Hand-over note after the visit to a drop-forging shop.

They want a six-axis forging robot with bar tongs. It takes hot round bars from the furnace, holds them under the hammer and lays them off. Today two men do this by hand beside a 1,200 °C furnace, and the shop can no longer find people for it. Other forges on our list have the same problem, so plan for 300 a year.

What it has to do:
- Payload is 30 kg at the tool face, tongs included. Bars are 23 to 46 mm thick and up to 0.9 m long, and are held by one end.
- The stations stand all round the robot, with no free sector. They lie up to 2 m from its upright axis, measured to the tool face with the bar level, and 0.7 to 1.8 m above the floor.
- A loaded quarter turn from furnace to hammer may take 1.5 s, or the bar gets too cold.
- Between blows the bar is turned a quarter turn either way.
- If the compressed air fails, the bar must stay in the tongs.

What it has to fit:
- Everything that stands still on the floor must fit on 1.2 by 1.2 m of concrete.
- The shop moves its machines with a 1.2 t fork truck, so the complete robot must stay below that.
- Supply is three-phase 400 V and air at 6 bar. The control cabinet stands apart and isn't part of this job.
- They own other tools with the ISO 9409-1-100-6-M8 pattern and want to fit them too.

Surroundings: air up to 50 °C, radiant heat from the bars, falling scale, and shocks through the floor.

Price: middle of the market. They compare offers, but an hour of standstill costs them more than a small saving.

# The design

**What the bar asks of the arm**

A 46 mm bar, 0.9 m long, weighs 11.7 kg. Tongs and adapter come to about 17 kg by estimate, so the 30 kg are nearly used up. The bar lies parallel to the flange axis and sticks out, so its middle is about 0.66 m from the wrist centre. With the tongs at 0.23 m, the common centre lies 0.40 m ahead, or 0.42 m with the bar's sideways offset. All arm torques start from 30 kg at that point.

**Getting to 2 m between 0.7 and 1.8 m high**

The flange sits 170 mm ahead of the wrist centre and the shoulder axis 350 mm ahead of the upright axis. With the hand level, the wrist centre must therefore reach 2,000 - 170 - 350 = 1,480 mm from the shoulder. The link of 850 and the forearm of 833 (820 along, 145 up) reach 1,683 mm together, which covers 800 mm above and below the shoulder.

On the floor the shoulder would stand at 815 mm and the reach would end at 1.62 m. Longer links would need 1,778 mm, and every extra millimetre loads the shoulder drive. A 500 mm pedestal costs only steel. It lifts the shoulder to 1,315 mm, near the middle of the stations.

The pedestal is a 559 x 10 mm tube between a 30 mm floor plate and a top plate faced to 28 mm after welding. The anchors are loaded most when an upward swing of the stretched arm is stopped hard. The shoulder drive's peak of 7 kN m and the arm's lift of about 4.8 kN, 350 mm from the upright axis, then make 8.7 kN m. Only about 2.2 kN still rests on the floor, which holds 2.2 x 0.42 = 0.9 kN m toward a corner of the 600 mm anchor square, so the M20 anchor opposite sees about (8.7 - 0.9) / 0.85 = 9.2 kN.

**A full circle with a hard stop**

A fixed lug with a 50 mm buffer on each side, met by a 40 mm rib, would take about 45° out of the circle. Instead the base's rib pushes a sliding stop along a track under the column. The slider moves 20° either way before it meets a buffer, and the two noses take up about 12°, so the stop comes at 180 + 20 - 12 = 188°. The working range is ±185°.

**Shoulder, elbow and column drives**

The shoulder (A2) is the hard case. At full stretch it holds 30 kg at 2.08 m, the wrist's 30 kg at 1.6 m, the forearm with its equipment (145 kg) at 0.9 m and the link (90 kg) at 0.35 m. That is about 2,700 N m, on estimated masses. A 20 N m motor through a 171:1 cycloidal reducer gives 20 x 171 x 0.85 = 2,900 N m, and the reducer is rated 3,136. A spring balancer would relieve it, but puts sliding parts into the scale. I leave it out, but the thin reserve stays open: such motors are usually rated for 40 °C air and give less at 50 °C.

The column (A1) uses the same unit. Arm and load have about 600 kg m², so 2,890 N m reaches 140°/s in 0.5 s, and a quarter turn takes about 1.15 s. The motor's own inertia comes on top, and above its rated 2,000 rpm the motor gives this torque only for short spells.

The elbow (A3) holds about 650 N m. Its 161:1 reducer limits it to 1,070. The main bearings of all three joints are inside the reducers.

**Wrist motors behind the elbow**

Motors in the wrist would be simpler, but 19.5 kg moved forward by almost a metre adds about 180 N m to the shoulder, which would use up nearly all its reserve, and sits in the heat. So the three 1 kW motors stand behind the elbow and drive three nested shafts of 30, 20 and 12 mm. The outer shaft turns the A4 strain wave reducer directly. Mitre gears and belts in the two cheeks of a forked wrist take the motion of the other two on to the A5 and A6 reducers.

- A4 and A5 need up to 30 x 9.81 x 0.42 = 124 N m for the load and about 10 for the hand's own weight, and have 150.
- A6 needs about 36 N m and has 130.
- Twelve M6 screws at 14 kN on a 50 mm circle hold 12 x 14,000 x 0.15 x 0.025 = 630 N m by friction, against a peak of 390.
- A crossed roller bearing of 100 x 140 x 16 mm takes the tilting load at A4.

Over 0.8 m the aluminium forearm outgrows the steel shafts by about a third of a millimetre at 40 K (0.8 m x 11 x 10⁻⁶ x 40). Each shaft is fixed at its front end and has 1 mm of float at the rear.

**Holding the bar**

A 63 mm cylinder gives 1,870 N at 6 bar. Acting straight on the jaws' rear ends it would press with only 935 x 76 / 180 = 395 N. Rollers in slots that lean 12° raise this to about 1,800 N on a 46 mm bar before friction; I count on 1,200 N. The 40 mm stroke covers 23 to 46 mm and opens the lips to 52 mm. The vees are 200 mm long because the level bar tips with 11.7 x 9.81 x 0.35 = 40 N m.

A check valve in the closing port traps the air if the supply fails. A pressure switch stops the robot below 5 bar.

**Castings for 300 a year**

Base, column and the large arm pieces are sand castings with milled seats; dies would not pay at this number. Base and column are ductile iron, since their weight doesn't load the shoulder. Link, forearm and the wrist's two housings are A356 aluminium. Heavy washers spread the shoulder and elbow screws on it. Guards, most covers and the valve deck are laser-cut steel sheet. Shafts and most seal seats are ground steel. Motors, reducers, belts, gears, bearings and connectors are bought.

**Lines through heat and scale**

The harness takes up the column's turn in a loop behind the drum guards. It then runs through conduits and the hollow link into the forearm, which is purged at 0.1 bar. The tongs' two hoses and sensor lead run outside the wrist in sleeves, from a sprung unit under a heat shield that pays out 350 mm. They allow ±120° at A4 and A6. Without them both joints turn ±350°.

**Building and servicing it**

Pedestal and base are set first. The column is lowered on and screwed down through its open dome. The link's screws are driven through wells under covers. The A4 drive is built on the bench and slid into the forearm from the front. The tongs come off with four M8 screws. Every axis has a gauge for a zeroing probe, because there are no encoders on the joints' output side.

**Check against the brief**

- Payload 30 kg: to be tested. A2 has only some 200 N m in hand at full stretch, and the tongs must be weighed. Before release the sum must be redone with weighed masses and the motor's torque at 50 °C; if it falls short, A2 needs a stronger motor or the balancer.
- Reach: met. With the hand level at 2 m it covers 0.52 to 2.11 m.
- No free sector: met, 370°.
- Quarter turn in 1.5 s: about 1.15 s calculated, to be tested.
- Turning the bar: to be tested. A6 and the software limits allow 120° either way, but the bar lies 250 mm off the A6 axis, so the whole arm must follow the turn. That costs time, and room near the ends of the reach; path and time must be worked out for the outermost stations.
- Bars of 23 to 46 mm: the jaws' travel covers them, but a safe hold is missed. In an emergency stop the bar may ask 195 N m, against 200 held at 5 bar. Both are estimates, to be tested. A hot bar that slips could hit someone, so before release the tongs must be redesigned to hold twice the need, 2 x 195 = 390 N m at 5 bar, and with the adapter stay within 30 - 11.7 = 18.3 kg. With vees of 200 mm that takes 390 / 0.2 = 1,950 N on each jaw, against 1,000 at 5 bar. The cylinder's bore, the lean of the slots and the length of the vees have to be worked out for it, then the strength of jaws, pins and yoke, and the mass. The model doesn't have this redesign yet: it still shows the tongs that hold about 200 N m.
- Air failure: the check valve covers it for a bar at rest, which asks 40 of the 200 N m held at 5 bar. A hard stop at that moment needs the redesigned tongs; leakage over time is to be tested.
- Floor space: met, 0.98 x 1.07 m of the 1.2 x 1.2 m, with guard and cable duct.
- Mass: 1,010 kg by estimate, under 1.2 t; to be weighed. The fork pockets stand 970 mm apart, so the truck needs a wide carriage. The shop must be asked for its width; if it is too narrow, carriage or pockets must change. The robot's middle sits about half a metre ahead of it, so the truck's rating at that distance must be checked, and the arm must be folded for balance.
- 400 V and 6 bar: met; the motors are for 400 V, the tongs' valve for up to 8 bar.
- Tool pattern: met; the flange has six M8 on 100 mm, a 63 mm bore and an 8 mm pin hole.
- 50 °C, radiant heat, scale and shocks: to be tested, above all the jaws close to hot steel. Their vees are 42CrMo4, which softens above its tempering temperature; how hot they get must be worked out, and hot-work steel used if need be. The wrist's load from blows through the bar is still to be calculated.
- Price: not costed; it needs quotes for 300 a year.
- Standstill: not shown. The life of belts, seals and reducers and the time to change them have to be worked out.

design.py (build123d, millimetres) builds the pieces and their assembly, and ends with product, the parts list, where each made piece names the folder of its shop programs. Its other words: bodies: what moves as one, the first standing still; joins: how the copies of a body hold; joints: a tree, each at 0 in the pose drawn; stops: copies that meet at the end of a range; loops: pins that close a linkage; couples: gears, screws, belts and cables; followers: pushed along until they touch; cables: drawn only; order: each copy with the way it comes from, and how far; show: about six seconds of the product at work; stands: false if it is held, hung or bolted down; mounted: what a wall, door or bench holds; along: threaded on before the wire is fixed; pushed: stays until it is moved on; yearly: how many are made in a year; spec: the ratings, loads, sizes and flows of such a product; drives: what moves each axis; tools: tool points with their payload. Part 1 of 6:

FILE: design.py
"""Six-axis forging robot of the 30 kg class, foundry version, on its pedestal and with bar tongs."""

import math
from bisect import bisect
from collections import namedtuple
from functools import cache
from itertools import accumulate

from build123d import *


X, Y, Z = Vector(1, 0, 0), Vector(0, 1, 0), Vector(0, 0, 1)
UP = (Align.CENTER, Align.CENTER, Align.MIN)


def facing(way, x=0, y=0, z=0, across=None):
    """A plane through a point that looks the given way."""
    return Plane((x, y, z), across or (Y if abs(way.X) > 0.99 else X), way)


def polar(r, angle):
    return r * math.cos(math.radians(angle)), r * math.sin(math.radians(angle))


def spots(on, *points):
    """Planes parallel to a face, one at each point on it."""
    return [Plane(on.from_local_coords(p), on.x_dir, on.z_dir) for p in points]


def ring(on, d, count, first=0):
    return spots(on, *(polar(d / 2, first + 360 * k / count) for k in range(count)))


def corners(on, w, h):
    return spots(on, *((i * w / 2, j * h / 2) for i in (-1, 1) for j in (-1, 1)))


def radial(r, z, *angles):
    return [Plane((*polar(r, a), z), Z, (*polar(1, a), 0)) for a in angles]


# Machined features. "on" is the face they start from, "at" a list of such places; "above" is how far the cut clears over it.
Seat = namedtuple("Seat", "on d depth above fit", defaults=(0, 8, False))
Spigot = namedtuple("Spigot", "on d outer depth fit", defaults=(False,))
Pocket = namedtuple("Pocket", "on outline depth above", defaults=(0, 8))
Groove = namedtuple("Groove", "on outline")
Track = namedtuple("Track", "on r width half depth")  # an arc of so many degrees either side of the face's x axis
Vee = namedtuple("Vee", "on angle depth length")  # along the face's x axis
ClipGroove = namedtuple("ClipGroove", "on clip")  # "on" is the flank that the circlip lies against
Mouth = namedtuple("Mouth", "on d")  # the lead-in of a bore that is cut from its other end
Spot = namedtuple("Spot", "at d above", defaults=(8,))
Drill = namedtuple("Drill", "at d depth ream point", defaults=(False, 140))
Tap = namedtuple("Tap", "at m depth pitch", defaults=(None,))
# A set of screws: where the heads bear, thread, length, and the thickness that they clamp.
# Screws are of grade 10.9. They, the set screws and the screw plugs go in with thread locker, which also seals the threads that run through a wall.
Screws = namedtuple("Screws", "at m length grip kind", defaults=("ISO4762",))
# Sheet metal: a flat panel with its cut-outs, and the folds on its edges (a positive angle folds up).
Panel = namedtuple("Panel", "outline holes folds", defaults=((), ()))
Fold = namedtuple("Fold", "start end angle panel")
Sheet = namedtuple("Sheet", "on t panel")
Drum = namedtuple("Drum", "r t bottom top")
Buffer = namedtuple("Buffer", "d length m stud")
Key = namedtuple("Key", "width high length depth end")
Circlip = namedtuple("Circlip", "d t groove slot lug back hole gap")
Motor = namedtuple("Motor", "side notch flange body length pilot circle m hole shaft shaft_length key")
Reducer = namedtuple("Reducer", "d rear_pilot pilot under over front length circle count m output bolt_circle bolts bolt bore")

PITCH = {3: 0.5, 4: 0.7, 5: 0.8, 6: 1, 8: 1.25, 10: 1.5, 12: 1.75, 16: 2, 20: 2.5}
CLEAR = {3: 3.4, 4: 4.5, 5: 5.5, 6: 6.6, 8: 9, 10: 11, 12: 13.5, 16: 17.5, 20: 22}
HEAD = {3: 5.5, 4: 7, 5: 8.5, 6: 10, 8: 13, 10: 16, 12: 18, 16: 24, 20: 30}
HEX_KEY = {3: 2.5, 4: 3, 5: 4, 6: 5, 8: 6, 10: 8, 12: 10, 16: 14}
SET_SCREW = (5, 6)
INNER_CLIP, MIDDLE_CLIP, OUTER_CLIP = Circlip(12, 1, 11.5, 1.1, 3.3, 1.8, 1.7, 3.3), Circlip(20, 1.2, 19, 1.3, 4, 2.6, 2, 3.6), Circlip(30, 1.5, 28.6, 1.6, 5, 3.5, 2, 4.2)  # DIN 471
CARRIER_CLIP, PLATE_CLIP = Circlip(28, 1.2, 29.4, 1.3, 4.8, 2.9, 2, 5.4), Circlip(55, 2, 58, 2.15, 6.8, 5, 2.5, 8)  # DIN 472
DRAFT = 1.5
STOCK = 3  # machining stock on castings
LEAD_IN = 0.5
TIGHT, TUBE_TIGHT, SEAT_TIGHT = 0.01, 0.012, 0.02  # interference on spindles, on hollow shafts, and round outer rings in aluminium
SLIDE = 0.01  # clearance of a sliding fit, for rings and hubs that go together where no tool can back them
END_FLOAT = 1  # at the rear of each wrist shaft: the forearm grows 0.33 more than the longest when it warms by 40 K
SEAL_TIGHT = 0.3  # oversize of rubber-coated seals and caps
CORD, GROOVE_W, GROOVE_DEEP = 2, 3, 1.5  # sealing cord, squeezed by a quarter
PLAY = 0.04  # clearance of a pilot in its seat
BEND = 1.5  # inside bend radius, in sheet thicknesses
GREASE_M, GREASE_PITCH, GREASE_PLUG = 8, 1, 8  # DIN 906
OVERRUN = 2  # degrees between the end of a main axis's range and its buffer


def clearance(s):
    return Drill(s.at, CLEAR[s.m], s.grip + 1)


def tapped(s, spare=2):
    return Tap([p.offset(-s.grip) for p in s.at], s.m, s.length - s.grip + max(spare, 2 * PITCH[s.m]))


def moved(where, s):
    """A set of screws or holes, carried to another place."""
    return s._replace(at=[Plane(where * p.location) for p in s.at])


def thicker(s, by, length):
    """The same screws, with one more piece under their heads."""
    return s._replace(at=[p.offset(by) for p in s.at], length=length, grip=s.grip + by)


def grease_ports(at, depth):
    return [Drill(at, GREASE_M - GREASE_PITCH, depth), Tap(at, GREASE_M, GREASE_PLUG + 4, GREASE_PITCH)]


def buffer_seat(struck, point, normal, buffer):
    """Where a buffer stands so that it meets this point of a link squarely; "struck" is the link's place at the end of its travel."""
    way = Vector(normal).normalized()
    return Plane(struck * Plane(Vector(point) + way * buffer.length, way.cross(X), -way).location)


def buffer_holes(at, buffer):
    return Tap(at, buffer.m, buffer.stud + 2 * PITCH[buffer.m])


def dimple(on, point=140):
    """The mark into which a zeroing probe's pin drops."""
    return Drill([on], 5, 2, point=point)


def oblong(x0, x1, y0, y1, r=None):
    return [(x, y, r) if r else (x, y) for x, y in ((x0, y0), (x1, y0), (x1, y1), (x0, y1))]


def octagon(half, cut, r=None):
    quarter = [(half, half - cut), (half - cut, half)]
    points = [(x * c - y * s, x * s + y * c) for c, s in ((1, 0), (0, 1), (-1, 0), (0, -1)) for x, y in quarter]
    return [(*p, r) if r else p for p in points]


# ---------------------------------------------------------------- axes

PEDESTAL = 500
SHOULDER_OUT, SHOULDER_UP = 350, 815
LINK_LENGTH, ELBOW_OFFSET, FOREARM, FLANGE_OUT = 850, 145, 820, 170
POSE = {"A1": -10, "A2": -60, "A3": 110, "A4": 0, "A5": 20, "A6": -30}
ZERO = {"A1": 0, "A2": -90, "A3": 90}
RANGE = {"A1": (-185, 185), "A2": (-135, 35), "A3": (-120, 158), "A4": (-350, 350), "A5": (-119, 119), "A6": (-350, 350)}
SPEED = {"A1": 140, "A2": 126, "A3": 140, "A4": 260, "A5": 245, "A6": 322}

# Each link's frame: y forward along the link, x to the robot's right.
BASE = Pos(0, 0, PEDESTAL)
COLUMN = BASE * Rot(0, 0, -POSE["A1"])
LINK = COLUMN * Pos(0, SHOULDER_OUT, SHOULDER_UP) * Rot(-POSE["A2"], 0, 0)
ARM = LINK * Pos(0, LINK_LENGTH, 0) * Rot(-POSE["A3"], 0, 0)
WRIST = ARM * Pos(0, FOREARM, ELBOW_OFFSET) * Rot(0, -POSE["A4"], 0)
SWING = WRIST * Rot(-POSE["A5"], 0, 0)
HAND = SWING * Rot(0, -POSE["A6"], 0) * facing(Y, y=FLANGE_OUT, across=-X).location  # z out of the flange, y along the tongs
ADAPTER_T = 16
ON_ADAPTER = Pos(0, 0, ADAPTER_T)
TONGS = HAND * ON_ADAPTER

# ---------------------------------------------------------------- drive units

BIG_MOTOR = Motor(side=190, notch=60, flange=16, body=206, length=272, pilot=180, circle=215, m=12, hole=13.5, shaft=32, shaft_length=58, key=10)
ELBOW_MOTOR = BIG_MOTOR._replace(body=186, length=252)
WRIST_MOTOR = Motor(side=106, notch=33, flange=10, body=176, length=206, pilot=95, circle=115, m=8, hole=10, shaft=19, shaft_length=40, key=6)
SOCKET_D, SOCKET_OUT, PLUG_HIGH, PLUG_LENGTH = 23, 12, 26, 88  # M23 motor connectors
MAIN_GEAR = Reducer(d=325, rear_pilot=284, pilot=284, under=51, over=76, front=104, length=110, circle=304, count=16, m=12,
                    output=245, bolt_circle=190, bolts=12, bolt=16, bore=52)
ELBOW_GEAR = Reducer(d=244, rear_pilot=208, pilot=208, under=42, over=62, front=84, length=90, circle=226, count=12, m=10,
                     output=175, bolt_circle=135, bolts=10, bolt=12, bore=52)
WRIST_GEAR = Reducer(d=138, rear_pilot=100, pilot=113, under=2, over=12, front=39, length=42, circle=126, count=8, m=6,
                     output=80, bolt_circle=50, bolts=12, bolt=6, bore=26)
PILOT_DEPTH, WRIST_PILOT_DEPTH = 4, 2
WAVE_D, WAVE_HUB, WAVE_BACK, WAVE_FRONT = 76, 42, 8, 21
MAIN_RATIO, ELBOW_RATIO, WRIST_RATIO = 171, 161, 80
BELT_PITCH, BELT_WIDTH, BELT_LAND, BELT_BACK, BELT_TOOTH = 5, 15, 0.57, 1.2, 1.9  # HTD 5M
PULLEY_WIDTH, ARM_TEETH, CHEEK_TEETH, STEP_UP_TEETH = 20, 32, 24, 30
MITRE_MODULE, MITRE_TEETH, MITRE_FACE, MITRE_NOSE, MITRE_TOE, MITRE_BACK, MITRE_SCREW = 1.5, 30, 9, 10, 18, 44, 29.5  # from the cone's apex
SPINDLE_D = 12
SPINDLE_KEY, TUBE_KEY = Key(width=4, high=4, length=12, depth=2.5, end=9), Key(width=5, high=3, length=16, depth=1.9, end=11)  # DIN 6885-1, and the low form of DIN 6885-3
KEY = SPINDLE_KEY.width

# ---------------------------------------------------------------- pedestal

PLATE_T, FLOOR_W, FLOOR_L, FLOOR_HOLE = 30, 960, 680, 480
TOP_HALF, TOP_CUT, TOP_HOLE = 345, 118, 320
TOP_T = PLATE_T - 2  # the top plate is faced once it is welded to the tube
TUBE_D, TUBE_WALL = 559, 10
TUBE_HIGH = PEDESTAL - PLATE_T - TOP_T
ANCHORS, ANCHOR_DEEP, ANCHOR_NUT = Screws(corners(facing(Z, z=PLATE_T - PEDESTAL), 600, 600), 20, 230, PLATE_T, "rod"), 170, 18  # bonded so deep into the concrete
GUARD_LEFT, GUARD_REAR, GUARD_FRONT, GUARD_T = -493, -225, 560, 3
GUARD_BEND = GUARD_T * (1 + BEND)
SIDE_GUARD = Sheet(facing(Z, z=-GUARD_T), GUARD_T, Panel(
    [(GUARD_LEFT, GUARD_REAR), (-TOP_HALF, GUARD_REAR), (-TOP_HALF, TOP_HALF - TOP_CUT), (TOP_CUT - TOP_HALF, TOP_HALF), (-120, TOP_HALF), (-120, GUARD_FRONT), (GUARD_LEFT, GUARD_FRONT)],
    folds=[Fold((GUARD_LEFT, GUARD_REAR), (GUARD_LEFT, GUARD_FRONT), -90, Panel(oblong(0, GUARD_FRONT - GUARD_REAR, 0, PEDESTAL - GUARD_BEND)))]))
GUARD_END = Sheet(facing(-Y, y=GUARD_REAR), GUARD_T, Panel(
    [(GUARD_LEFT - GUARD_BEND, PLATE_T - PEDESTAL), (-TOP_HALF, PLATE_T - PEDESTAL), (-TOP_HALF, 0), (GUARD_LEFT - GUARD_BEND, 0, GUARD_BEND)]))
HANDLE_D, HANDLE_SPAN, HANDLE_HIGH, HANDLE_BEND, HANDLE_AT = 10, 140, 58, 20, (-325, 400)
DUCT_HALF, DUCT_REAR, DUCT_FRONT, DUCT_TOP = 148, -502, -285, -220
DUCT = Sheet(facing(Z, z=DUCT_TOP - 2), 2, Panel(oblong(-DUCT_HALF, DUCT_HALF, DUCT_REAR, DUCT_FRONT), [oblong(-100, 115, -385, DUCT_FRONT + 20, 12)], [
    Fold((DUCT_HALF, DUCT_REAR), (-DUCT_HALF, DUCT_REAR), -90, Panel(oblong(0, 2 * DUCT_HALF, 0, PEDESTAL + DUCT_TOP - 5)))]))
DUCT_SIDE = Sheet(facing(X, x=-1), 2, Panel([(DUCT_REAR - 5, -PEDESTAL), (-FLOOR_L / 2, -PEDESTAL), (-FLOOR_L / 2, PLATE_T - PEDESTAL), (DUCT_FRONT, PLATE_T - PEDESTAL),
                                             (DUCT_FRONT, DUCT_TOP), (DUCT_REAR - 5, DUCT_TOP, 5)]))

# ---------------------------------------------------------------- base

BASE_HIGH, FOOT_T, FOOT_R, LUG_R, FOOT_BOLT_R = 440, 32, 284, 335, 303
LUG_ANGLES, FOOT_BOLT_SPREAD = (90, 210, 330), 7.5
RIM_R, RIM_TOP = 269, 80
BASE_OUTSIDE = [(0, 4), (240, 4, 4), (248, -STOCK), (FOOT_R + 1, -STOCK), (FOOT_R, FOOT_T + 2, 4), (RIM_R + 5, FOOT_T + 2, 4), (RIM_R + 3, RIM_TOP, 2), (RIM_R - 17, RIM_TOP, 3), (RIM_R - 20, 26, 8),
                (183, 26, 20), (172, BASE_HIGH + STOCK), (0, BASE_HIGH + STOCK)]
SUMP_FLOOR, SUMP_R = 372, 139  # under the A1 reducer
BASE_INSIDE = [(0, -STOCK), (166, -STOCK), (157, SUMP_FLOOR - 12, 20), (0, SUMP_FLOOR - 12)]
BASE_SUMP = [(0, SUMP_FLOOR), (SUMP_R - 1, SUMP_FLOOR, 4), (SUMP_R, BASE_HIGH + STOCK), (0, BASE_HIGH + STOCK)]
A1_DRAIN = radial(174, SUMP_FLOOR + 5, 90)  # behind the front guards
STOP_RIB_HALF, STOP_RIB_R = 20, 198  # the rib at the back of the neck, which drags the trailing stop along
WASHER_T = 3
FOOT_BOLTS = Screws(spots(facing(Z, z=FOOT_T - 2 + WASHER_T), *(polar(FOOT_BOLT_R, a + s * FOOT_BOLT_SPREAD) for a in LUG_ANGLES for s in (-1, 1))), 20, 60, FOOT_T - 2 + WASHER_T, "ISO4017")
# Locating pins to DIN 6321. The rear one is round; the front one is flattened, so that it only stops the base from turning
FOOT_PINS, FOOT_PIN_D, FOOT_PIN_HIGH, FOOT_PIN_SHANK, FOOT_PIN_LAND = [(0, -264), (0, 264)], 16, 13, 12, 3.5
BASE_DRAINS = Drill(ring(facing(Z, z=26), 440, 8, 22.5), 8, 26)
EARTH_LUG_T, EARTH_LUG_LENGTH, EARTH_LUG_TURNS = 1.5, 36, (232, 268)
EARTH_BOLT = Screws(spots(facing(Z, z=FOOT_T - 2 + 2 * EARTH_LUG_T), polar(FOOT_BOLT_R, 227)), 8, 16, 2 * EARTH_LUG_T, "ISO4017")
GUARD_SPAN = 179.8  # each drum guard is two half shells
LOWER_GUARD, UPPER_GUARD = Drum(RIM_R + 0.1, 3, 52, 338), Drum(279.1, 2, 330, 497)
LOWER_GUARD_SCREWS = Screws(radial(LOWER_GUARD.r + LOWER_GUARD.t, 66, *(middle + a for middle in (90, 270) for a in (-75, -30, 30, 75))), 6, 12, LOWER_GUARD.t)
UPPER_GUARD_SCREWS = Screws(radial(UPPER_GUARD.r + UPPER_GUARD.t, 484, *(middle + a for middle in (0, 180) for a in (-45, 0, 45))), 6, 12, UPPER_GUARD.t)
GUARD_WINDOW = (30, 110, 300)  # half its angle, bottom, top
# The rear half shell carries the connectors and the A1 gauge, so it is dowelled to the frame and stays on; the other three come off
GUARD_PINS, GUARD_PIN_D, GUARD_PIN_LENGTH = radial(LOWER_GUARD.r + LOWER_GUARD.t, 66, 270 - 84, 270 + 84), 8, 20
GUARD_PIN_HOLES, FRAME_PIN_HOLES = Drill(GUARD_PINS, GUARD_PIN_D + 0.02, LOWER_GUARD.t + 2, True), Drill(GUARD_PINS, GUARD_PIN_D - 0.02, GUARD_PIN_LENGTH + 5, True)
A1_GEAR = facing(Z, z=BASE_HIGH - MAIN_GEAR.under)


def case_screws(on, gear, length, from_behind=False):
    seat = Plane(on.offset(gear.under).origin, on.x_dir, -on.z_dir) if from_behind else on.offset(gear.over)
    return Screws(ring(seat, gear.circle, gear.count, 180 / gear.count), gear.m, length, gear.over - gear.under)


def output_screws(on, gear, length, grip):
    return Screws(ring(on.offset(gear.length + grip), gear.bolt_circle, gear.bolts), gear.bolt, length, grip)


def motor_screws(on, motor, length):
    return Screws(ring(on.offset(motor.flange), motor.circle, 4, 45), motor.m, length, motor.flange)


def from_behind(s):
    """The clearance holes of a set of screws, drilled from the clamped face."""
    return Drill([Plane(p.offset(-s.grip).origin, p.x_dir, -p.z_dir) for p in s.at], CLEAR[s.m], s.grip + STOCK + 2)


A1_CASE_SCREWS = case_screws(A1_GEAR, MAIN_GEAR, 45)
BASE_CUTS = [
    Pocket(facing(-Z), oblong(-324, 324, -350, 350, 140)), Drill(spots(facing(-Z), *FOOT_PINS), FOOT_PIN_D, 20, True), from_behind(FOOT_BOLTS),
    Seat(facing(Z, z=BASE_HIGH), 360), Seat(facing(Z, z=BASE_HIGH), MAIN_GEAR.rear_pilot, 62, fit=True), tapped(A1_CASE_SCREWS),
    Spigot(facing(Z, z=RIM_TOP), 2 * RIM_R, 2 * RIM_R + 36, RIM_TOP - LOWER_GUARD.bottom), Spot([p.offset(-WASHER_T) for p in FOOT_BOLTS.at] + [EARTH_BOLT.at[0].offset(-EARTH_BOLT.grip)], 44),
    tapped(EARTH_BOLT),
]
BASE_HOLES = [tapped(LOWER_GUARD_SCREWS, 12), FRAME_PIN_HOLES, *grease_ports(A1_DRAIN, 40)]
TOP_PLATE_FACE = Pocket(facing(Z), oblong(-TOP_HALF - 1, TOP_HALF + 1, -TOP_HALF - 1, TOP_HALF + 1))
TOP_PLATE_CUTS = [tapped(FOOT_BOLTS, 9), Drill(spots(facing(Z), *FOOT_PINS), FOOT_PIN_SHANK - 0.02, TOP_T + 1, True)]

# Connector housing at the rear, between the two junction boxes
HOUSING_HALF, HOUSING_REAR, HOUSING_BOTTOM, HOUSING_TOP, HOUSING_T, ROOF_T = 178, -385, 82, 322, 5, 3
HOUSING_FLAT = HOUSING_HALF - HOUSING_T * (1 + BEND)
HOUSING_DEEP = -HOUSING_REAR - HOUSING_T * (1 + BEND) - math.sqrt((LOWER_GUARD.r + LOWER_GUARD.t) ** 2 - (HOUSING_HALF - HOUSING_T) ** 2)
BOX_W, BOX_H, BOX_DEEP, BOX_WALL, BOX_FLOOR, LID_T = 176, 150, 68, 7, 8, 12
BOX_Y, BOX_Z, BOX_SOCKET_UP = HOUSING_REAR + BOX_W / 2, 215, 28
BOX_HOLE, BOX_HOLE_AHEAD, BOX_CORNER = 56, 44, 21
POWER_ENTRY, SIGNAL_ENTRY = {17: 11, -17: 11, 0: 18}, {-17: 5, 17: 5, 0: 12}  # places and diameters of the cables that leave each box
BOXES = [facing(s * X, s * HOUSING_HALF, BOX_Y, BOX_Z) for s in (-1, 1)]
BOX_HOLE_AT = BOX_Y + BOX_HOLE_AHEAD - HOUSING_REAR - HOUSING_T * (1 + BEND)
HOUSING = Sheet(facing(-Y, y=HOUSING_REAR + HOUSING_T), HOUSING_T, Panel(
    oblong(-HOUSING_FLAT, HOUSING_FLAT, HOUSING_BOTTOM, HOUSING_TOP), [oblong(-100, 100, 104, 196, 8), oblong(-100, 100, 232, 302, 8)], [
        Fold((-HOUSING_FLAT, HOUSING_BOTTOM), (-HOUSING_FLAT, HOUSING_TOP), -90, Panel(oblong(0, HOUSING_TOP - HOUSING_BOTTOM, 0, HOUSING_DEEP), [(BOX_Z - HOUSING_BOTTOM, BOX_HOLE_AT, BOX_HOLE + 6)])),
        Fold((HOUSING_FLAT, HOUSING_TOP), (HOUSING_FLAT, HOUSING_BOTTOM), -90, Panel(oblong(0, HOUSING_TOP - HOUSING_BOTTOM, 0, HOUSING_DEEP), [(HOUSING_TOP - BOX_Z, BOX_HOLE_AT, BOX_HOLE + 6)]))]))
HOUSING_ROOF = Sheet(facing(Z, z=HOUSING_TOP), ROOF_T, Panel(oblong(-HOUSING_HALF, HOUSING_HALF, HOUSING_REAR, -180, 12), [(0, 0, 2 * (LOWER_GUARD.r + LOWER_GUARD.t) + 1)]))
BONDING_SCREWS = Screws([facing(s * X, s * HOUSING_HALF, y, 309) for s in (-1, 1) for y in (-259, -226)], 6, 10, 0)  # earth points of the housing
COVER_FACE, TOOL_FACE = (facing(-Y, y=HOUSING_REAR, z=z) for z in (269, 149))
PANEL_T = 4
COVER_SCREWS = Screws(corners(COVER_FACE.offset(PANEL_T), 232, 80), 5, 10, PANEL_T)
TOOL_PLATE_SCREWS = Screws(corners(TOOL_FACE.offset(PANEL_T), 232, 108), 5, 10, PANEL_T)
HOUSING_COVER = Sheet(COVER_FACE, PANEL_T, Panel(oblong(-131, 131, -52, 52, 4)))
HOOD_W, HOOD_HIGH, BULKHEAD_HIGH, BULKHEAD_FLANGE, POWER_PLUG, TOOL_PLUG = 43, 76, 28, 4, 120, 73  # heavy rectangular connectors, sizes 24B and 10B
GLAND_UP, GLAND_LENGTH, DATA_SOCKET = 48, 36, facing(Z, y=40, z=10)
TOOL_SOCKETS = spots(TOOL_FACE.offset(PANEL_T), (-75, 0), (55, 0))


def socket_opening(length, x=0):
    """The panel cut-out of a heavy connector: 112 x 35 for size 24B, 65 x 35 for 10B."""
    return oblong(x - 17.5, x + 17.5, 4 - length / 2, length / 2 - 4, 4.5)


TOOL_PLATE = Sheet(TOOL_FACE, PANEL_T, Panel(oblong(-131, 131, -66, 66, 4), [socket_opening(TOOL_PLUG, p.origin.X) for p in TOOL_SOCKETS]))
BOX_MOUTH = facing(-Z, z=BOX_DEEP + 2)
BOX_SOCKET = facing(-X, x=-BOX_W / 2 - 1, z=BOX_SOCKET_UP, across=Z)


def socket_screws(on, length):
    """M4 on 130 x 32 for size 24B, on 83 x 32 for 10B."""
    return Screws(corners(on.offset(BULKHEAD_FLANGE), 32, length + 10), 4, 10, BULKHEAD_FLANGE)


BOX_SOCKET_SCREWS = socket_screws(BOX_SOCKET, POWER_PLUG)
BOX_SCREWS = Screws(corners(facing(Z, z=BOX_FLOOR - 1), 100, 116), 5, 12, BOX_FLOOR - 1)
LID_SCREWS = Screws(corners(facing(Z, z=BOX_DEEP + 6), BOX_W - 20, BOX_H - 20), 5, 16, 6)
BOARD_W, BOARD_H, BOARD_T, BOARD_BACK, STANDOFF = 96, 100, 1.6, 24, 10
BOARD_HOLES = (BOARD_W - 10, BOARD_H - 10)
BOARD_SOCKETS = [(-40, 25), (-40, 0), (-40, -25), (40, -25), (40, 0), (40, 25), (25, 42)]  # the six resolvers, then the data line
BOARD_SCREWS = Screws(corners(facing(Z, x=-BOARD_BACK, z=BOX_FLOOR + STANDOFF + BOARD_T), *BOARD_HOLES), 3, 6, BOARD_T)
STANDOFFS = corners(facing(Z, x=-BOARD_BACK, z=BOX_FLOOR), *BOARD_HOLES)
BOX_PLAN = oblong(-BOX_W / 2 - 12, BOX_W / 2 + 12, -BOX_H / 2 - 12, BOX_H / 2 + 12, 26)
BOX_CUTS = [
    Pocket(facing(-Z), BOX_PLAN), Seat(facing(-Z, x=BOX_HOLE_AHEAD), BOX_HOLE, BOX_FLOOR + 2), from_behind(BOX_SCREWS), Tap(corners(facing(-Z, x=-BOARD_BACK), *BOARD_HOLES), 3, BOX_FLOOR + 3),
    Pocket(facing(Z, z=BOX_DEEP), BOX_PLAN), Spot(BOX_SCREWS.at + STANDOFFS, 12), tapped(LID_SCREWS),
    Pocket(BOX_SOCKET, oblong(-45, 55, -90, 90, 26)), Pocket(BOX_SOCKET, socket_opening(POWER_PLUG), 16), tapped(BOX_SOCKET_SCREWS),
]


def box_plan(inset, corner):
    """A way round the inside of a junction box that passes within the lid's screws."""
    u, v = BOX_W / 2 - inset, BOX_H / 2 - inset
    return [(i * x, j * y, 8) for i, j in ((1, 1), (-1, 1), (-1, -1), (1, -1)) for x, y in [(u, v - corner), (u - corner, v)][:: i * j]]


LID_GROOVE = Groove(facing(-Z, z=BOX_DEEP), box_plan(BOX_WALL / 2, BOX_CORNER + 2))
LID_WELLS = corners(facing(Z, z=BOX_DEEP + LID_SCREWS.grip), BOX_W - 56, BOX_H - 20)
LID_NOTCH = Pocket(facing(Z, y=-BOX_H / 2, z=BOX_DEEP + LID_T), oblong(-12, 12, -10, 9, 3.5), 5)
LID_CUTS = [Spot(LID_SCREWS.at + LID_WELLS, 10), LID_NOTCH, LID_GROOVE]

# Zeroing gauges: post and cartridges guide the pin of a service probe, which drops into a dimple on the next link when the axis stands at its zero.
GAUGE_M, GAUGE_STUD, GAUGE_SIZE, POST_SIZE = 10, 10, (24, 30), (30, 66)
GAUGE_PLATE_Z, GAUGE_PLATE_T, POST_AT = 385, 10, (-152, -270)
GAUGE_PLATE = Sheet(facing(Z, z=GAUGE_PLATE_Z), GAUGE_PLATE_T, Panel([(75, -376, 6), (75, -294, 6), (-50, -294, 40), (-160, -245, 14), (-176, -281, 14), (-75, -326, 20), (-75, -376, 6)]))
GAUGE_PLATE_CUTS = [Tap([facing(Z, *POST_AT, GAUGE_PLATE_Z + GAUGE_PLATE_T)], GAUGE_M, GAUGE_PLATE_T + 4)]
STAND_W, STAND_L, STAND_WALL, STAND_Y, STAND_HIGH = 120, 40, 3, -318, GAUGE_PLATE_Z - HOUSING_TOP - ROOF_T

# ---------------------------------------------------------------- rotating column

COLUMN_MID, COLUMN_WALL = 40, 16
COLUMN_ROWS = [  # y, bottom, top, left, right, height of the widest line, fullness
    (-230, 485, 545, 0, 64, 505, 2.2),
    (-218, 470, 612, -62, 102, 505, 2.4),
    (-194, 450, 664, -126, 140, 505, (3, 3, 2.6, 3)),
    (-150, 440, 714, -182, 166, 505, (4, 4, 2.7, 3)),
    (-80, 440, 780, -220, 176, 505, (6, 4, 2.7, 3)),
    (0, 440, 836, -234, 170, 505, (8, 4, 2.8, 3)),
    (80, 440, 884, -224, 148, 520, (8, 4, 3.3, 3)),
    (160, 450, 930, -200, 120, 590, (8, 5, 4.2, 3)),
    (230, 520, 970, -182, 110, 710, (8, 6, 5.5, 4)),
    (290, 606, 990, -172, 108, 790, (8, 8, 7, 6)),
    (350, 635, 995, -168, 108, 815, 8),
]
PLATE_R, PLATE_UNDER, PLATE_TOP, PLATE_REAR = 330, 500, 516, -311
TIE_HOLES = Drill(spots(facing(Z, z=PLATE_TOP), *(polar(316, a) for a in (-40, -5, 30, 50, 130, 150, 185, 220))), 8, 18)
COLUMN_RIM_R, COLUMN_RIM_BOTTOM, TOWER_R = 279, 472, 124
A1_MOTOR = facing(Z, z=596, across=-Y)
# The A1 motor stands on a turned plate, which shuts the wells of the output screws and has the reducer's filling plug
MOTOR_PLATE_D, MOTOR_PLATE_T, MOTOR_SEAT, TOWER_BORE = 236, 16, 6, 152
TOWER_TOP, A1_FILL = A1_MOTOR.offset(PILOT_DEPTH - MOTOR_PLATE_T), [facing(Z, y=-105)]
OPENING, OPENING_AT, OPENING_ROUND = (144, 162), (-8, -16), 6  # the dome's elliptical opening
RATING_PAD, RATING_W, RATING_H = Plane(Pos(-203, 151, 742) * Rot(0, 0, -10) * Rot(0, 5, 0) * facing(-X).location), 76, 60
RATING_PLATE = Sheet(RATING_PAD, 1, Panel(oblong(-RATING_W / 2, RATING_W / 2, -RATING_H / 2, RATING_H / 2, 2)))
RATING_SCREWS = Screws(corners(RATING_PAD.offset(RATING_PLATE.t), RATING_W - 9, RATING_H - 9), 3, 6, RATING_PLATE.t, "ISO7380")
SIDE_WINDOW = [(-110, 605, 20), (15, 605, 25), (15, 730, 30), (-110, 655, 20)]
SHOULDER_FACE, SHOULDER_RING, SHOULDER_RECESS, LINK_ROOM = 92, 177, 138, 228
A2_MOTOR = facing(-X, -50, SHOULDER_OUT, SHOULDER_UP, across=Z)
A2_GEAR = facing(X, -10, SHOULDER_OUT, SHOULDER_UP)
A2_FACE = facing(X, SHOULDER_FACE, SHOULDER_OUT, SHOULDER_UP)
A1_OUTPUT_SCREWS = output_screws(A1_GEAR, MAIN_GEAR, 60, 35)
A1_MOTOR_SCREWS, A2_MOTOR_SCREWS = thicker(motor_screws(A1_MOTOR.offset(-MOTOR_PLATE_T), BIG_MOTOR, 0), MOTOR_PLATE_T, 50), motor_screws(A2_MOTOR, BIG_MOTOR, 35)
MOTOR_PLATE_CUTS = [Drill(ring(Plane.XY, BIG_MOTOR.circle, 4, 45), BIG_MOTOR.hole, MOTOR_PLATE_T + 1), Tap(A1_FILL, GREASE_M, MOTOR_PLATE_T + 2, GREASE_PITCH)]
A2_PORT = [facing(Y, A2_GEAR.origin.X - 2, SHOULDER_OUT + 179, SHOULDER_UP)]  # on the motor's side of the reducer
A2_CASE_SCREWS = case_screws(A2_GEAR, MAIN_GEAR, 45)
FORK_PAD, FORK_PAD_HALF, FORK_PAD_TOP, FOOT_PLATE_T = 250, 100, 696, 15
FORK_LIP, FORK_LIP_T = 14, 25
FORK_FACE = facing(X, x=FORK_PAD, z=644)
FORK_BOLTS = Screws(corners(FORK_FACE.offset(FOOT_PLATE_T), 120, 56), 16, 35, FOOT_PLATE_T, "ISO4017")
FORK_TURNS = [Rot(0, 0, 180), Rot(0, 0, 0)]
FORK_W, FORK_H, FORK_LENGTH, FORK_WALL, FORK_IN, FORK_Z = 180, 100, 230, 6, 395, 708
FORK_FOOT = Sheet(FORK_FACE, FOOT_PLATE_T, Panel(oblong(-85, 85, -50, 50, 8)))
GUSSET_T, GUSSET_Y = 12, 24
FORK_GUSSET = Sheet(facing(-Y, y=GUSSET_T / 2), GUSSET_T, Panel([(FORK_PAD + FOOT_PLATE_T, 602), (FORK_IN, 672), (FORK_IN, 744), (FORK_PAD + FOOT_PLATE_T, 686)]))
LEDGE_Z, LEDGE_FRONT, LEDGE_REAR, LEDGE_HALF = 602, -212, -240, 106
CONDUIT_D, CONDUIT_BORE, CONDUIT_RIB, CONDUIT_PITCH, CONDUIT_Z, CONDUIT_Y = 66, 54, 3.5, 8, 556, -274
OUTLET_HALF, OUTLET_T = 112, 2
CONDUIT_WAY = [(-OUTLET_HALF - 20, CONDUIT_Y), (-225, -222), (-312, -100), (-344, 40), (-312, 170), (-245, 250)]
OUTLET_SIDE = [(0, 0), (91, 0), (91, 81), (65, 81), (65, 12, 29), (5, 12, 29), (5, 81), (0, 81)]
OUTLET = Sheet(facing(Z, z=LEDGE_Z), OUTLET_T, Panel([(-107, -309), (-104, -309), (-104, -311), (104, -311), (104, -309), (107, -309), (107, -218), (-107, -218)], folds=[
    Fold((104, -311), (-104, -311), -90, Panel([(0, 0), (208, 0), (208, 3), (216, 3), (216, 102), (-8, 102), (-8, 3), (0, 3)])),
    Fold((-107, -309), (-107, -218), -90, Panel(OUTLET_SIDE)),
    Fold((107, -218), (107, -309), -90, Panel([(91 - u, *rest) for u, *rest in OUTLET_SIDE]))]))
OUTLET_SCREWS = Screws(spots(facing(Z, z=LEDGE_Z + OUTLET_T), (-60, -229), (60, -229)), 6, 12, OUTLET_T)
CLAMP_AT, CLAMP_FOOT = CONDUIT_WAY[3], 50
CLAMP_SCREWS = Screws(spots(facing(Z, z=PLATE_TOP + 0.5), *((s * (CLAMP_AT[0] + CLAMP_FOOT), CLAMP_AT[1]) for s in (1, -1))), 8, 12, 1.5)
HARNESS_GRIP = {"A1 power": (-28, -214, 11), "A1 resolver": (-54, -214, 5), "A2 power": (-52, -238, 11), "A2 resolver": (-70, -238, 5),
                "power trunk": (36, -238, 18), "resolver trunk": (-12, -238, 12), "tool trunk": (10, -238, 8), "air hose": (60, -238, 8)}  # under the column's slot
GRIP_SCREWS = Screws([facing(-Z, x, -212, PLATE_UNDER - 21) for x in (-100, 100)], 6, 30, 21)
NOTCH_LUG, NOTCH_UNDER = [(-184, PLATE_REAR, 4), (-114, PLATE_REAR, 3), (-114, -280, 4), (-184, -239, 4)], 484
NOTCH = Pocket(facing(-Z, -147, PLATE_REAR, NOTCH_UNDER, Y), ((-7, 0, 6), (7, 0, 6)), 9)
NOTCH_FACE = facing(Z, -158, -297, PLATE_TOP - 1)
NOTCH_PLATE = Sheet(NOTCH_FACE, 4, Panel(oblong(-22, 22, -13, 13, 4)))
NOTCH_SCREW = Screws([NOTCH_FACE.offset(NOTCH_PLATE.t)], 10, 16, NOTCH_PLATE.t, "DIN921")
# End stops: polyurethane buffers, squeezed along their axes between cast lugs
A1_BUFFER, A2_BUFFER, A3_BUFFER = Buffer(63, 50, 12, 16), Buffer(80, 50, 16, 20), Buffer(40, 30, 8, 14)
# A1 turns more than once round, so its stop trails: the base's rib pushes a slider along a track under the column's front, up to either buffer
STOP_TRACK = Track(facing(-Z, z=BASE_HIGH + 2, across=Y), r=237, width=46, half=32, depth=30)
TRACK_WALL, SLIDER_HALF, SLIDER_TRAVEL, SLIDER_PLAY, SLIDER_TIP, STOP_BOTTOM = 14, 16, 20, 0.3, 178, 415
TRACK_ENDS = [(s, 90 + s * (SLIDER_HALF + SLIDER_TRAVEL)) for s in (-1, 1)]


def past_track(end, out, beyond):
    """A place in the plan, from an end of the slider's travel: out from the axis, and on along the tangent."""
    return tuple(a + end[0] * b for a, b in zip(polar(out, end[1]), polar(beyond, end[1] + 90)))


A1_BUFFERS = [Plane((*past_track(end, STOP_TRACK.r, A1_BUFFER.length), STOP_BOTTOM + 33), Z, (*past_track(end, 0, -1), 0)) for end in TRACK_ENDS]
A1_LUGS = [[(*past_track(end, out, A1_BUFFER.length + back), 3) for out, back in ((200, 0), (271, 0), (258, 46), (184, 46))] for end in TRACK_ENDS]
COLUMN_FEET = [facing(-Z, *polar(258, a), STOP_BOTTOM) for a in (215, 325)]  # the column stands on them and the lugs while its top is milled
STOP_COVER_T = 5
STOP_COVER_SCREWS = Screws([facing(-Z, *past_track(end, 218, A1_BUFFER.length + 26), STOP_BOTTOM - STOP_COVER_T) for end in TRACK_ENDS], 10, 20, STOP_COVER_T)
STOP_COVER = Sheet(facing(Z, z=STOP_BOTTOM - STOP_COVER_T), STOP_COVER_T, Panel(
    [(*polar(r, a), rounding) for r, a, rounding in ((262, 31, 8), (284, 67, 240), (284, 113, 240), (262, 149, 8), (214, 149, 8), (230, 113, 200), (230, 67, 200), (214, 31, 8))]))
# A2: the link's back meets the rear buffer, and a lug under its hub the front one
LINK_ENDS = [Pos(0, SHOULDER_OUT, SHOULDER_UP) * Rot(-end - s * OVERRUN, 0, 0) for end, s in zip(RANGE["A2"], (-1, 1))]
HUB_LUG_ANGLE, HUB_LUG_R = RANGE["A2"][1] + OVERRUN - 90, 245
A2_BUFFERS = [buffer_seat(LINK_ENDS[0], (196, 195, 159.5), (0, 0.1, 1), A2_BUFFER), buffer_seat(LINK_ENDS[1], (156, *polar(HUB_LUG_R, HUB_LUG_ANGLE)), (0, *polar(1, HUB_LUG_ANGLE - 90)), A2_BUFFER)]
LINK_BACK, BACK_ROOM = Plane(A2_FACE.offset(STOCK + 8).origin, (0, *polar(1, -RANGE["A2"][0])), X), 180  # it lets the rear buffer give a third of its length
A2_GAUGE_R, A2_GAUGE_ANGLE = 196, 78
A1_UNDER = facing(-Z, z=A1_GEAR.origin.Z + MAIN_GEAR.length - PILOT_DEPTH)
COLUMN_CUTS = [
    Seat(A1_UNDER, 300), Seat(A1_UNDER, MAIN_GEAR.output, PILOT_DEPTH, fit=True), from_behind(A1_OUTPUT_SCREWS),
    tapped(GRIP_SCREWS), dimple(facing(-Z, *POST_AT, NOTCH_UNDER)), NOTCH, dimple(spots(A2_FACE.offset(STOCK), polar(A2_GAUGE_R, A2_GAUGE_ANGLE - ZERO["A2"]))[0]),
    Spigot(facing(-Z, z=COLUMN_RIM_BOTTOM), 2 * COLUMN_RIM_R, 2 * COLUMN_RIM_R + 36, UPPER_GUARD.top - COLUMN_RIM_BOTTOM),
    *(Seat(facing(-Z, *past_track(end, 228, A1_BUFFER.length + 23), STOP_BOTTOM), 108) for end in TRACK_ENDS), Spot(COLUMN_FEET, 32), tapped(STOP_COVER_SCREWS),
    STOP_TRACK._replace(width=STOP_TRACK.width + 2 * TRACK_WALL + 4, depth=0), STOP_TRACK,
    Seat(TOWER_TOP, 2 * TOWER_R + 2), Seat(TOWER_TOP, MOTOR_PLATE_D, PILOT_DEPTH, fit=True), Seat(TOWER_TOP, TOWER_BORE + 18, PILOT_DEPTH + 3), Spot(A1_OUTPUT_SCREWS.at, 32, 66), tapped(A1_MOTOR_SCREWS),
    Pocket(facing(Z, z=LEDGE_Z), oblong(-140, 140, -290, LEDGE_FRONT, 26), above=50), tapped(OUTLET_SCREWS),
    Spot([p.offset(-CLAMP_SCREWS.grip) for p in CLAMP_SCREWS.at], 26), tapped(CLAMP_SCREWS, 8),
    Pocket(NOTCH_FACE, oblong(-40, 27, -28, 16, 10)), tapped(NOTCH_SCREW),
    Seat(A2_FACE, 2 * SHOULDER_RING + 8, above=STOCK + 1), Seat(A2_FACE, MAIN_GEAR.d + 3, SHOULDER_FACE - A2_GEAR.origin.X - MAIN_GEAR.under),
    Seat(A2_GEAR.offset(MAIN_GEAR.under), MAIN_GEAR.rear_pilot, 20, 1, True), tapped(A2_CASE_SCREWS),
    Seat(A2_MOTOR, 248), Seat(A2_MOTOR, BIG_MOTOR.pilot, MOTOR_SEAT, fit=True), tapped(A2_MOTOR_SCREWS),
    *(cut for turn in FORK_TURNS for cut in (Pocket(Plane(turn * FORK_FACE.location), oblong(-128, 128, -60, 80, 26)), tapped(FORK_BOLTS._replace(at=[Plane(turn * p.location) for p in FORK_BOLTS.at])))),
]
COLUMN_HOLES = [tapped(UPPER_GUARD_SCREWS, 12), buffer_holes(A1_BUFFERS, A1_BUFFER), buffer_holes(A2_BUFFERS, A2_BUFFER), *grease_ports(A2_PORT, 42), tapped(RATING_SCREWS)]

# ---------------------------------------------------------------- link arm

LINK_MID, LINK_WALL = 215, 22
LINK_ROWS = [
    (0, -176, 176, 108, 312, 0, (3.5, 3.5, 7, 7)),
    (130, -128, 166, 108, 310, 14, (3.5, 3.5, 7, 6)),
    (300, -96, 148, 106, 304, 22, (3.5, 3.5, 7, 5)),
    (490, -88, 128, 104, 296, 18, (3.5, 3.5, 7, 5)),
    (620, -104, 116, 158, 294, 8, (3.5, 3.5, 7, 5)),
    (700, -118, 120, 166, 296, 2, (3.3, 3.3, 7, 6)),
    (780, -133, 133, 166, 298, 0, (3, 3, 7, 7)),
    (850, -140, 140, 166, 298, 0, (3, 3, 7, 7)),
]
SHOULDER_HUB, ELBOW_HUB, SHOULDER_WELL, ELBOW_WELL = 162, 130, 236, 172
A3_GEAR = facing(X, x=68)
# Heavy washers (DIN 7349) spread the output screws' preload on the aluminium, to under 120 MPa
HEAVY_WASHER, HEAVY_WASHER_T = {16: 40, 12: 30}, 6
A2_OUTPUT_SEATS = output_screws(facing(X, x=A2_GEAR.origin.X), MAIN_GEAR, 0, 34)
A3_OUTPUT_SEATS = output_screws(facing(X, A3_GEAR.origin.X, LINK_LENGTH), ELBOW_GEAR, 0, 29)
A2_OUTPUT_SCREWS, A3_OUTPUT_SCREWS = thicker(A2_OUTPUT_SEATS, HEAVY_WASHER_T, 65), thicker(A3_OUTPUT_SEATS, HEAVY_WASHER_T, 55)
SHOULDER_JOINT = facing(-X, x=A2_GEAR.origin.X + MAIN_GEAR.length - PILOT_DEPTH)
ELBOW_JOINT = facing(-X, A3_GEAR.origin.X + ELBOW_GEAR.length - PILOT_DEPTH, LINK_LENGTH)
LINK_COVER_T, SHOULDER_COVER_D, ELBOW_COVER_D, HARNESS_HOLE = 4, 274, 208, 64
SHOULDER_COVER = Sheet(facing(X, x=295), LINK_COVER_T, Panel((0, 0, SHOULDER_COVER_D), [(0, 0, HARNESS_HOLE)]))
ELBOW_COVER = Sheet(facing(X, 281, LINK_LENGTH), LINK_COVER_T, Panel((0, 0, ELBOW_COVER_D)))
SHOULDER_COVER_SCREWS = Screws(ring(SHOULDER_COVER.on.offset(LINK_COVER_T), SHOULDER_COVER_D - 19, 6), 6, 16, LINK_COVER_T)
ELBOW_COVER_SCREWS = Screws(ring(ELBOW_COVER.on.offset(LINK_COVER_T), ELBOW_COVER_D - 19, 6), 6, 16, LINK_COVER_T)
HUB_DISH = (100, 9)
LINK_EXIT, HARNESS_SLOT = facing(X, 297, 610, 8, across=-Z), oblong(-55, 55, -28, 28, 26)
SEAL_WAY = Plane((0, 0, -25), Y, (0.64, 0, 0.77))
TRUNKS = {"resolver trunk": -17.5, "power trunk": -2, "tool trunk": 11.5, "air hose": 20}  # their places side by side
STOP_LUG = [(660, -45, 5), (660, 45, 5), (585, 32, 8), (585, -32, 8)]
HUB_LUG = [polar(130, HUB_LUG_ANGLE), (*polar(HUB_LUG_R + 46, HUB_LUG_ANGLE), 6), (*polar(HUB_LUG_R + 46, HUB_LUG_ANGLE + 7), 14), polar(185, HUB_LUG_ANGLE + 27)]
LUG_FACE = 115
A2_GAUGE, A3_GAUGE = facing(-X, 155, *polar(A2_GAUGE_R, A2_GAUGE_ANGLE)), facing(-X, x=122, y=22, z=-164)
A3_DIMPLE = Plane(Pos(165 - A3_GAUGE.origin.X, LINK_LENGTH) * Rot(-ZERO["A3"], 0, 0) * A3_GAUGE.location)
WELL_DISH = 10
HUB_PORTS = [p for seats, y in ((A2_OUTPUT_SEATS, 0), (A3_OUTPUT_SEATS, LINK_LENGTH)) for p in ring(facing(X, seats.at[0].origin.X + STOCK - WELL_DISH, y), 56, 2, 90)]
GREASE_PORTS = Tap(HUB_PORTS, GREASE_M, 24, GREASE_PITCH)  # their plugs are reached from the wells under the covers

LINK_CUTS = [
    Seat(SHOULDER_JOINT, 2 * SHOULDER_HUB + 12), Seat(SHOULDER_JOINT, MAIN_GEAR.output, PILOT_DEPTH, fit=True), from_behind(A2_OUTPUT_SEATS),
    Seat(ELBOW_JOINT, 2 * ELBOW_HUB + 12), Seat(ELBOW_JOINT, ELBOW_GEAR.output, PILOT_DEPTH, fit=True), from_behind(A3_OUTPUT_SEATS),
    Spot([A2_GAUGE], 26), Drill([A2_GAUGE], 8.5, 76), Tap([A2_GAUGE], GAUGE_M, GAUGE_STUD + 2), dimple(A3_DIMPLE),
    Seat(SHOULDER_COVER.on, SHOULDER_COVER_D + 2, above=20), tapped(SHOULDER_COVER_SCREWS), Spot(A2_OUTPUT_SEATS.at, HEAVY_WASHER[MAIN_GEAR.bolt] + 2),
    Seat(ELBOW_COVER.on, ELBOW_COVER_D + 2, above=20), tapped(ELBOW_COVER_SCREWS), Spot(A3_OUTPUT_SEATS.at, HEAVY_WASHER[ELBOW_GEAR.bolt] + 2),
    Pocket(LINK_EXIT, HARNESS_SLOT, 52),
]

# ---------------------------------------------------------------- arm

ARM_WALL, ARM_REAR, POD_REAR, ARM_NOSE, MOTOR_WALL, TOP_MOTOR_UP = 13, -200, -105, 440, 16, 170
ARM_ROWS = [
    (ARM_REAR - STOCK, -62, 207, -62, 62, 72, 9),
    (-150, -76, 212, -66, 72, 65, 6),
    (-80, -122, 226, -76, 102, 45, 4),
    (0, -140, 240, -80, 118, 35, 4),
    (80, -130, 244, -82, 114, 50, 3.6),
    (200, -58, 240, -86, 102, 95, 3),
    (320, 34, 235, -89, 92, 135, 2.3),
    (385, 55, 235, -90, 90, 145, 2),
    (ARM_NOSE + STOCK, 55, 235, -90, 90, 145, 2),
]
POD_ROWS = [
    (POD_REAR - STOCK, 150, 376, -60, 60, 260, 9),
    (-30, 150, 376, -63, 63, 260, 6),
    (30, 150, 368, -62, 62, 255, 4.5),
    (80, 150, 312, -54, 54, 220, 3),
    (150, 150, 225, -36, 36, 190, 2.5),
]
ARM_CREASE = [(60, -40, -122), (120, -55, -103), (209, -61, -35), (289, -70, 37), (358, -77, 104)]  # y, x and z of the ridge under the A3 motor
ELBOW_RING, ELBOW_RECESS = 147, 127
A3_FACE = facing(X, x=150)
A3_MOTOR = facing(-X, x=-45, across=(-Y - Z).normalized())
WRIST_MOTORS = [facing(-Y, y=POD_REAR, z=ELBOW_OFFSET + TOP_MOTOR_UP, across=-Z), facing(-Y, y=ARM_REAR, across=-X), facing(-Y, y=ARM_REAR, z=ELBOW_OFFSET, across=-X)]
A3_CASE_SCREWS = case_screws(A3_GEAR, ELBOW_GEAR, 40)
A3_MOTOR_SCREWS = motor_screws(A3_MOTOR, ELBOW_MOTOR, 35)
WRIST_MOTOR_SCREWS = [motor_screws(p, WRIST_MOTOR, 25) for p in WRIST_MOTORS]
# A3: the flanks of the link's lug meet two buffers on ribs beside the elbow ring
A3_BUFFERS = [buffer_seat(Rot(end + s * OVERRUN, 0, 0) * Pos(0, -LINK_LENGTH), (LUG_FACE + A3_BUFFER.d / 2, 638, -s * 39.8), (-0.035, -0.171, -s * 0.985), A3_BUFFER) for end, s in zip(RANGE["A3"], (-1, 1))]
A3_PORT = [facing(-Z, x=56, z=-143)]  # on the motor's side of the reducer
# The A4 belt is laid and checked through this hand hole, the A5 belt through the seat of the A6 motor, which goes on last
HAND_HOLE_D, BELT_COVER_D = 64, 92
BELT_COVER = Sheet(facing(X, 60, -40, 292), 3, Panel((0, 0, BELT_COVER_D)))
BELT_COVER_SCREWS = Screws(ring(BELT_COVER.on.offset(BELT_COVER.t), BELT_COVER_D - 14, 4, 45), 5, 12, BELT_COVER.t)
NOSE = facing(Y, y=ARM_NOSE, z=ELBOW_OFFSET)
A4_GEAR = NOSE.offset(-WRIST_GEAR.over)
ROOT_D, ROOT_SPLIT, ROOT_LENGTH, ROOT_SEAT, ROOT_CIRCLE, ROOT_GRIP = 180, 37, 57, 32, 156, 49
# A crossed roller bearing takes the wrist's tilting moment: 2900 N m static, against 1100 in an emergency stop. Its outer ring is clamped between root
# and bearing cover, its inner ring between hub disc and seal sleeve. Both seats are shallower than the rings by the nip, so the screws load the rings first.
# A shim between reducer and hub disc is ground to the measured gap, so that this bearing and the reducer's own are not set against each other
NIP, SHIM_T = 0.1, 1
A4_BEARING, A4_SEAL, A5_BEARING, A5_SEAL, TUBE_BEARING = (100, 140, 16), (110, 130, 8), (60, 78, 10), (65, 80, 8), (30, 55, 13)
SPINDLE_BEARING, MIDDLE_BEARING, INNER_BEARING, NEEDLE_BEARING = (12, 28, 8), (20, 32, 7), (12, 24, 6), (12, 16, 10)
PILOT_BEARING = (10, 26, 8)
SPINDLE_SEAL, MIDDLE_SEAL, INNER_SEAL = (12, 24, 7), (20, 28, 6), (12, 16, 3)  # on every shaft that leaves the wrist's two oil rooms
OUTER_SEAL, TUBE_SEAL, INPUT_SEAL = (30, 47, 7), (20, 26, 4), (16, 28, 6)  # they keep the grease in: round and in the A4 shaft, and at the A5 input
ROOT_SCREWS = Screws(ring(facing(Z, z=ROOT_GRIP), ROOT_CIRCLE, 8, 22.5), 8, 65, ROOT_GRIP)
# Behind the A4 and A5 reducers a plate under the case screws holds the input's bearing, its seal and a grease plug
INPUT_PLATE_T = 5
A4_CASE_SCREWS = thicker(case_screws(facing(Z, z=-WRIST_GEAR.over), WRIST_GEAR, 0, True), INPUT_PLATE_T, 25)
A4_INPUT = facing(-Y, y=A4_GEAR.origin.Y + WRIST_GEAR.under, z=ELBOW_OFFSET)
A4_PLATE_WEB, A4_FIXED_AT, OUTER_SEAL_AT = 13, 9, 25  # behind the reducer's flange
HOLDER_FLAT, HOLDER_T, HOLDER_REACH = radial(ROOT_D / 2 - 1, 0, 270)[0], 13, ROOT_LENGTH + 5  # the A4 gauge stands over the wrist body's collar
A4_GAUGE = facing(Z, x=HOLDER_REACH, z=HOLDER_T)
HOLDER_SCREWS = Screws(spots(facing(Z, z=HOLDER_T), (9, 0), (23, 0)), 6, 25, HOLDER_T)
PORT_TURN, PORT_COVER_R, PORT_COVER_Z = Rot(0, 0, 45), ROOT_D / 2 + 6, 21  # the cover over the hole through which the A4 bearing is greased
PORT_COVER_SCREWS = Screws([facing(Y, x, PORT_COVER_R, PORT_COVER_Z) for x in (-15, 15)], 5, 16, 7)
A4_DRAIN = radial(ROOT_D / 2, ROOT_SEAT - 5, 90)  # the old grease leaves here
ROOT_CUTS = [Pocket(HOLDER_FLAT, oblong(-12, ROOT_SPLIT + 12, -20, 20, 10))]
BEARING_COVER_CUTS = [Spot(ROOT_SCREWS.at, 14, ROOT_LENGTH - ROOT_GRIP + 1), Drill(ROOT_SCREWS.at, CLEAR[ROOT_SCREWS.m], ROOT_GRIP - ROOT_SPLIT + 1)]
ROOT_HOLES = [clearance(thicker(ROOT_SCREWS, ROOT_SPLIT - ROOT_GRIP, 0)), tapped(A4_CASE_SCREWS), tapped(moved(HOLDER_FLAT.location, HOLDER_SCREWS)), tapped(moved(PORT_TURN, PORT_COVER_SCREWS)),
              moved(PORT_TURN, Drill([facing(Y, y=ROOT_D / 2, z=ROOT_SEAT - 4)], 4, 36)), *grease_ports(A4_DRAIN, 36)]
MOTOR_HUB, MOTOR_HUB_GAP, SHAFT_HUB = 53, 6, 12  # hubs of the pulleys in the arm
BELT_SHIFT = (WRIST_MOTOR.hole - WRIST_MOTOR.m) / 2  # the A4 and A5 motors shift so far either way: in to let their plain wheels enter the belts, out to tension them
HUB_SCREW = 26  # from a motor's flange to the set screw in its hub
A4_PULLEY_Y, A5_PULLEY_Y = (y + MOTOR_HUB_GAP + MOTOR_HUB + PULLEY_WIDTH + SHAFT_HUB for y in (POD_REAR, ARM_REAR))
WEB_FACE, WEB_T = facing(-Y, y=A4_PULLEY_Y, z=ELBOW_OFFSET), 20  # the A4 shaft's rear bearing floats in this web, and its wheel passes through the bore
SPLITTER = facing(-X, -90, 205, 62, across=Vector(0, *polar(1, -40)))
SPLITTER_SIZE = (70, 48, 52)
SPLITTER_SCREWS = Screws(spots(SPLITTER.offset(8), (-44, 0), (44, 0)), 5, 16, 8)
# The harness enters through a boss that is faced outside and flat inside, so that every rib of its seal closes; a screwed keeper holds the seal in
ARM_ENTRY, ENTRY_BOSS, ENTRY_WALL, KEEPER_T = facing(X, 108, 272, 100), oblong(-76, 76, -40, 40, 30), 23, 3
ENTRY_FACE = ARM_ENTRY.offset(-KEEPER_T)
SEAL_KEEPER = Sheet(ENTRY_FACE, KEEPER_T, Panel(oblong(-74, 74, -38, 38, 28), [oblong(-6, 44, -29, 50, 5)]))
KEEPER_SCREWS = Screws(spots(ARM_ENTRY, (-66, 0), (66, 0)), 5, 16, KEEPER_T)
PURGE_PORT = facing(-X, -65, -45, 322)
DECK_Z, DECK_T, PILLAR_FOOT, PILLAR_D, PILLAR_WALL = 382, 5, 246, 20, 4
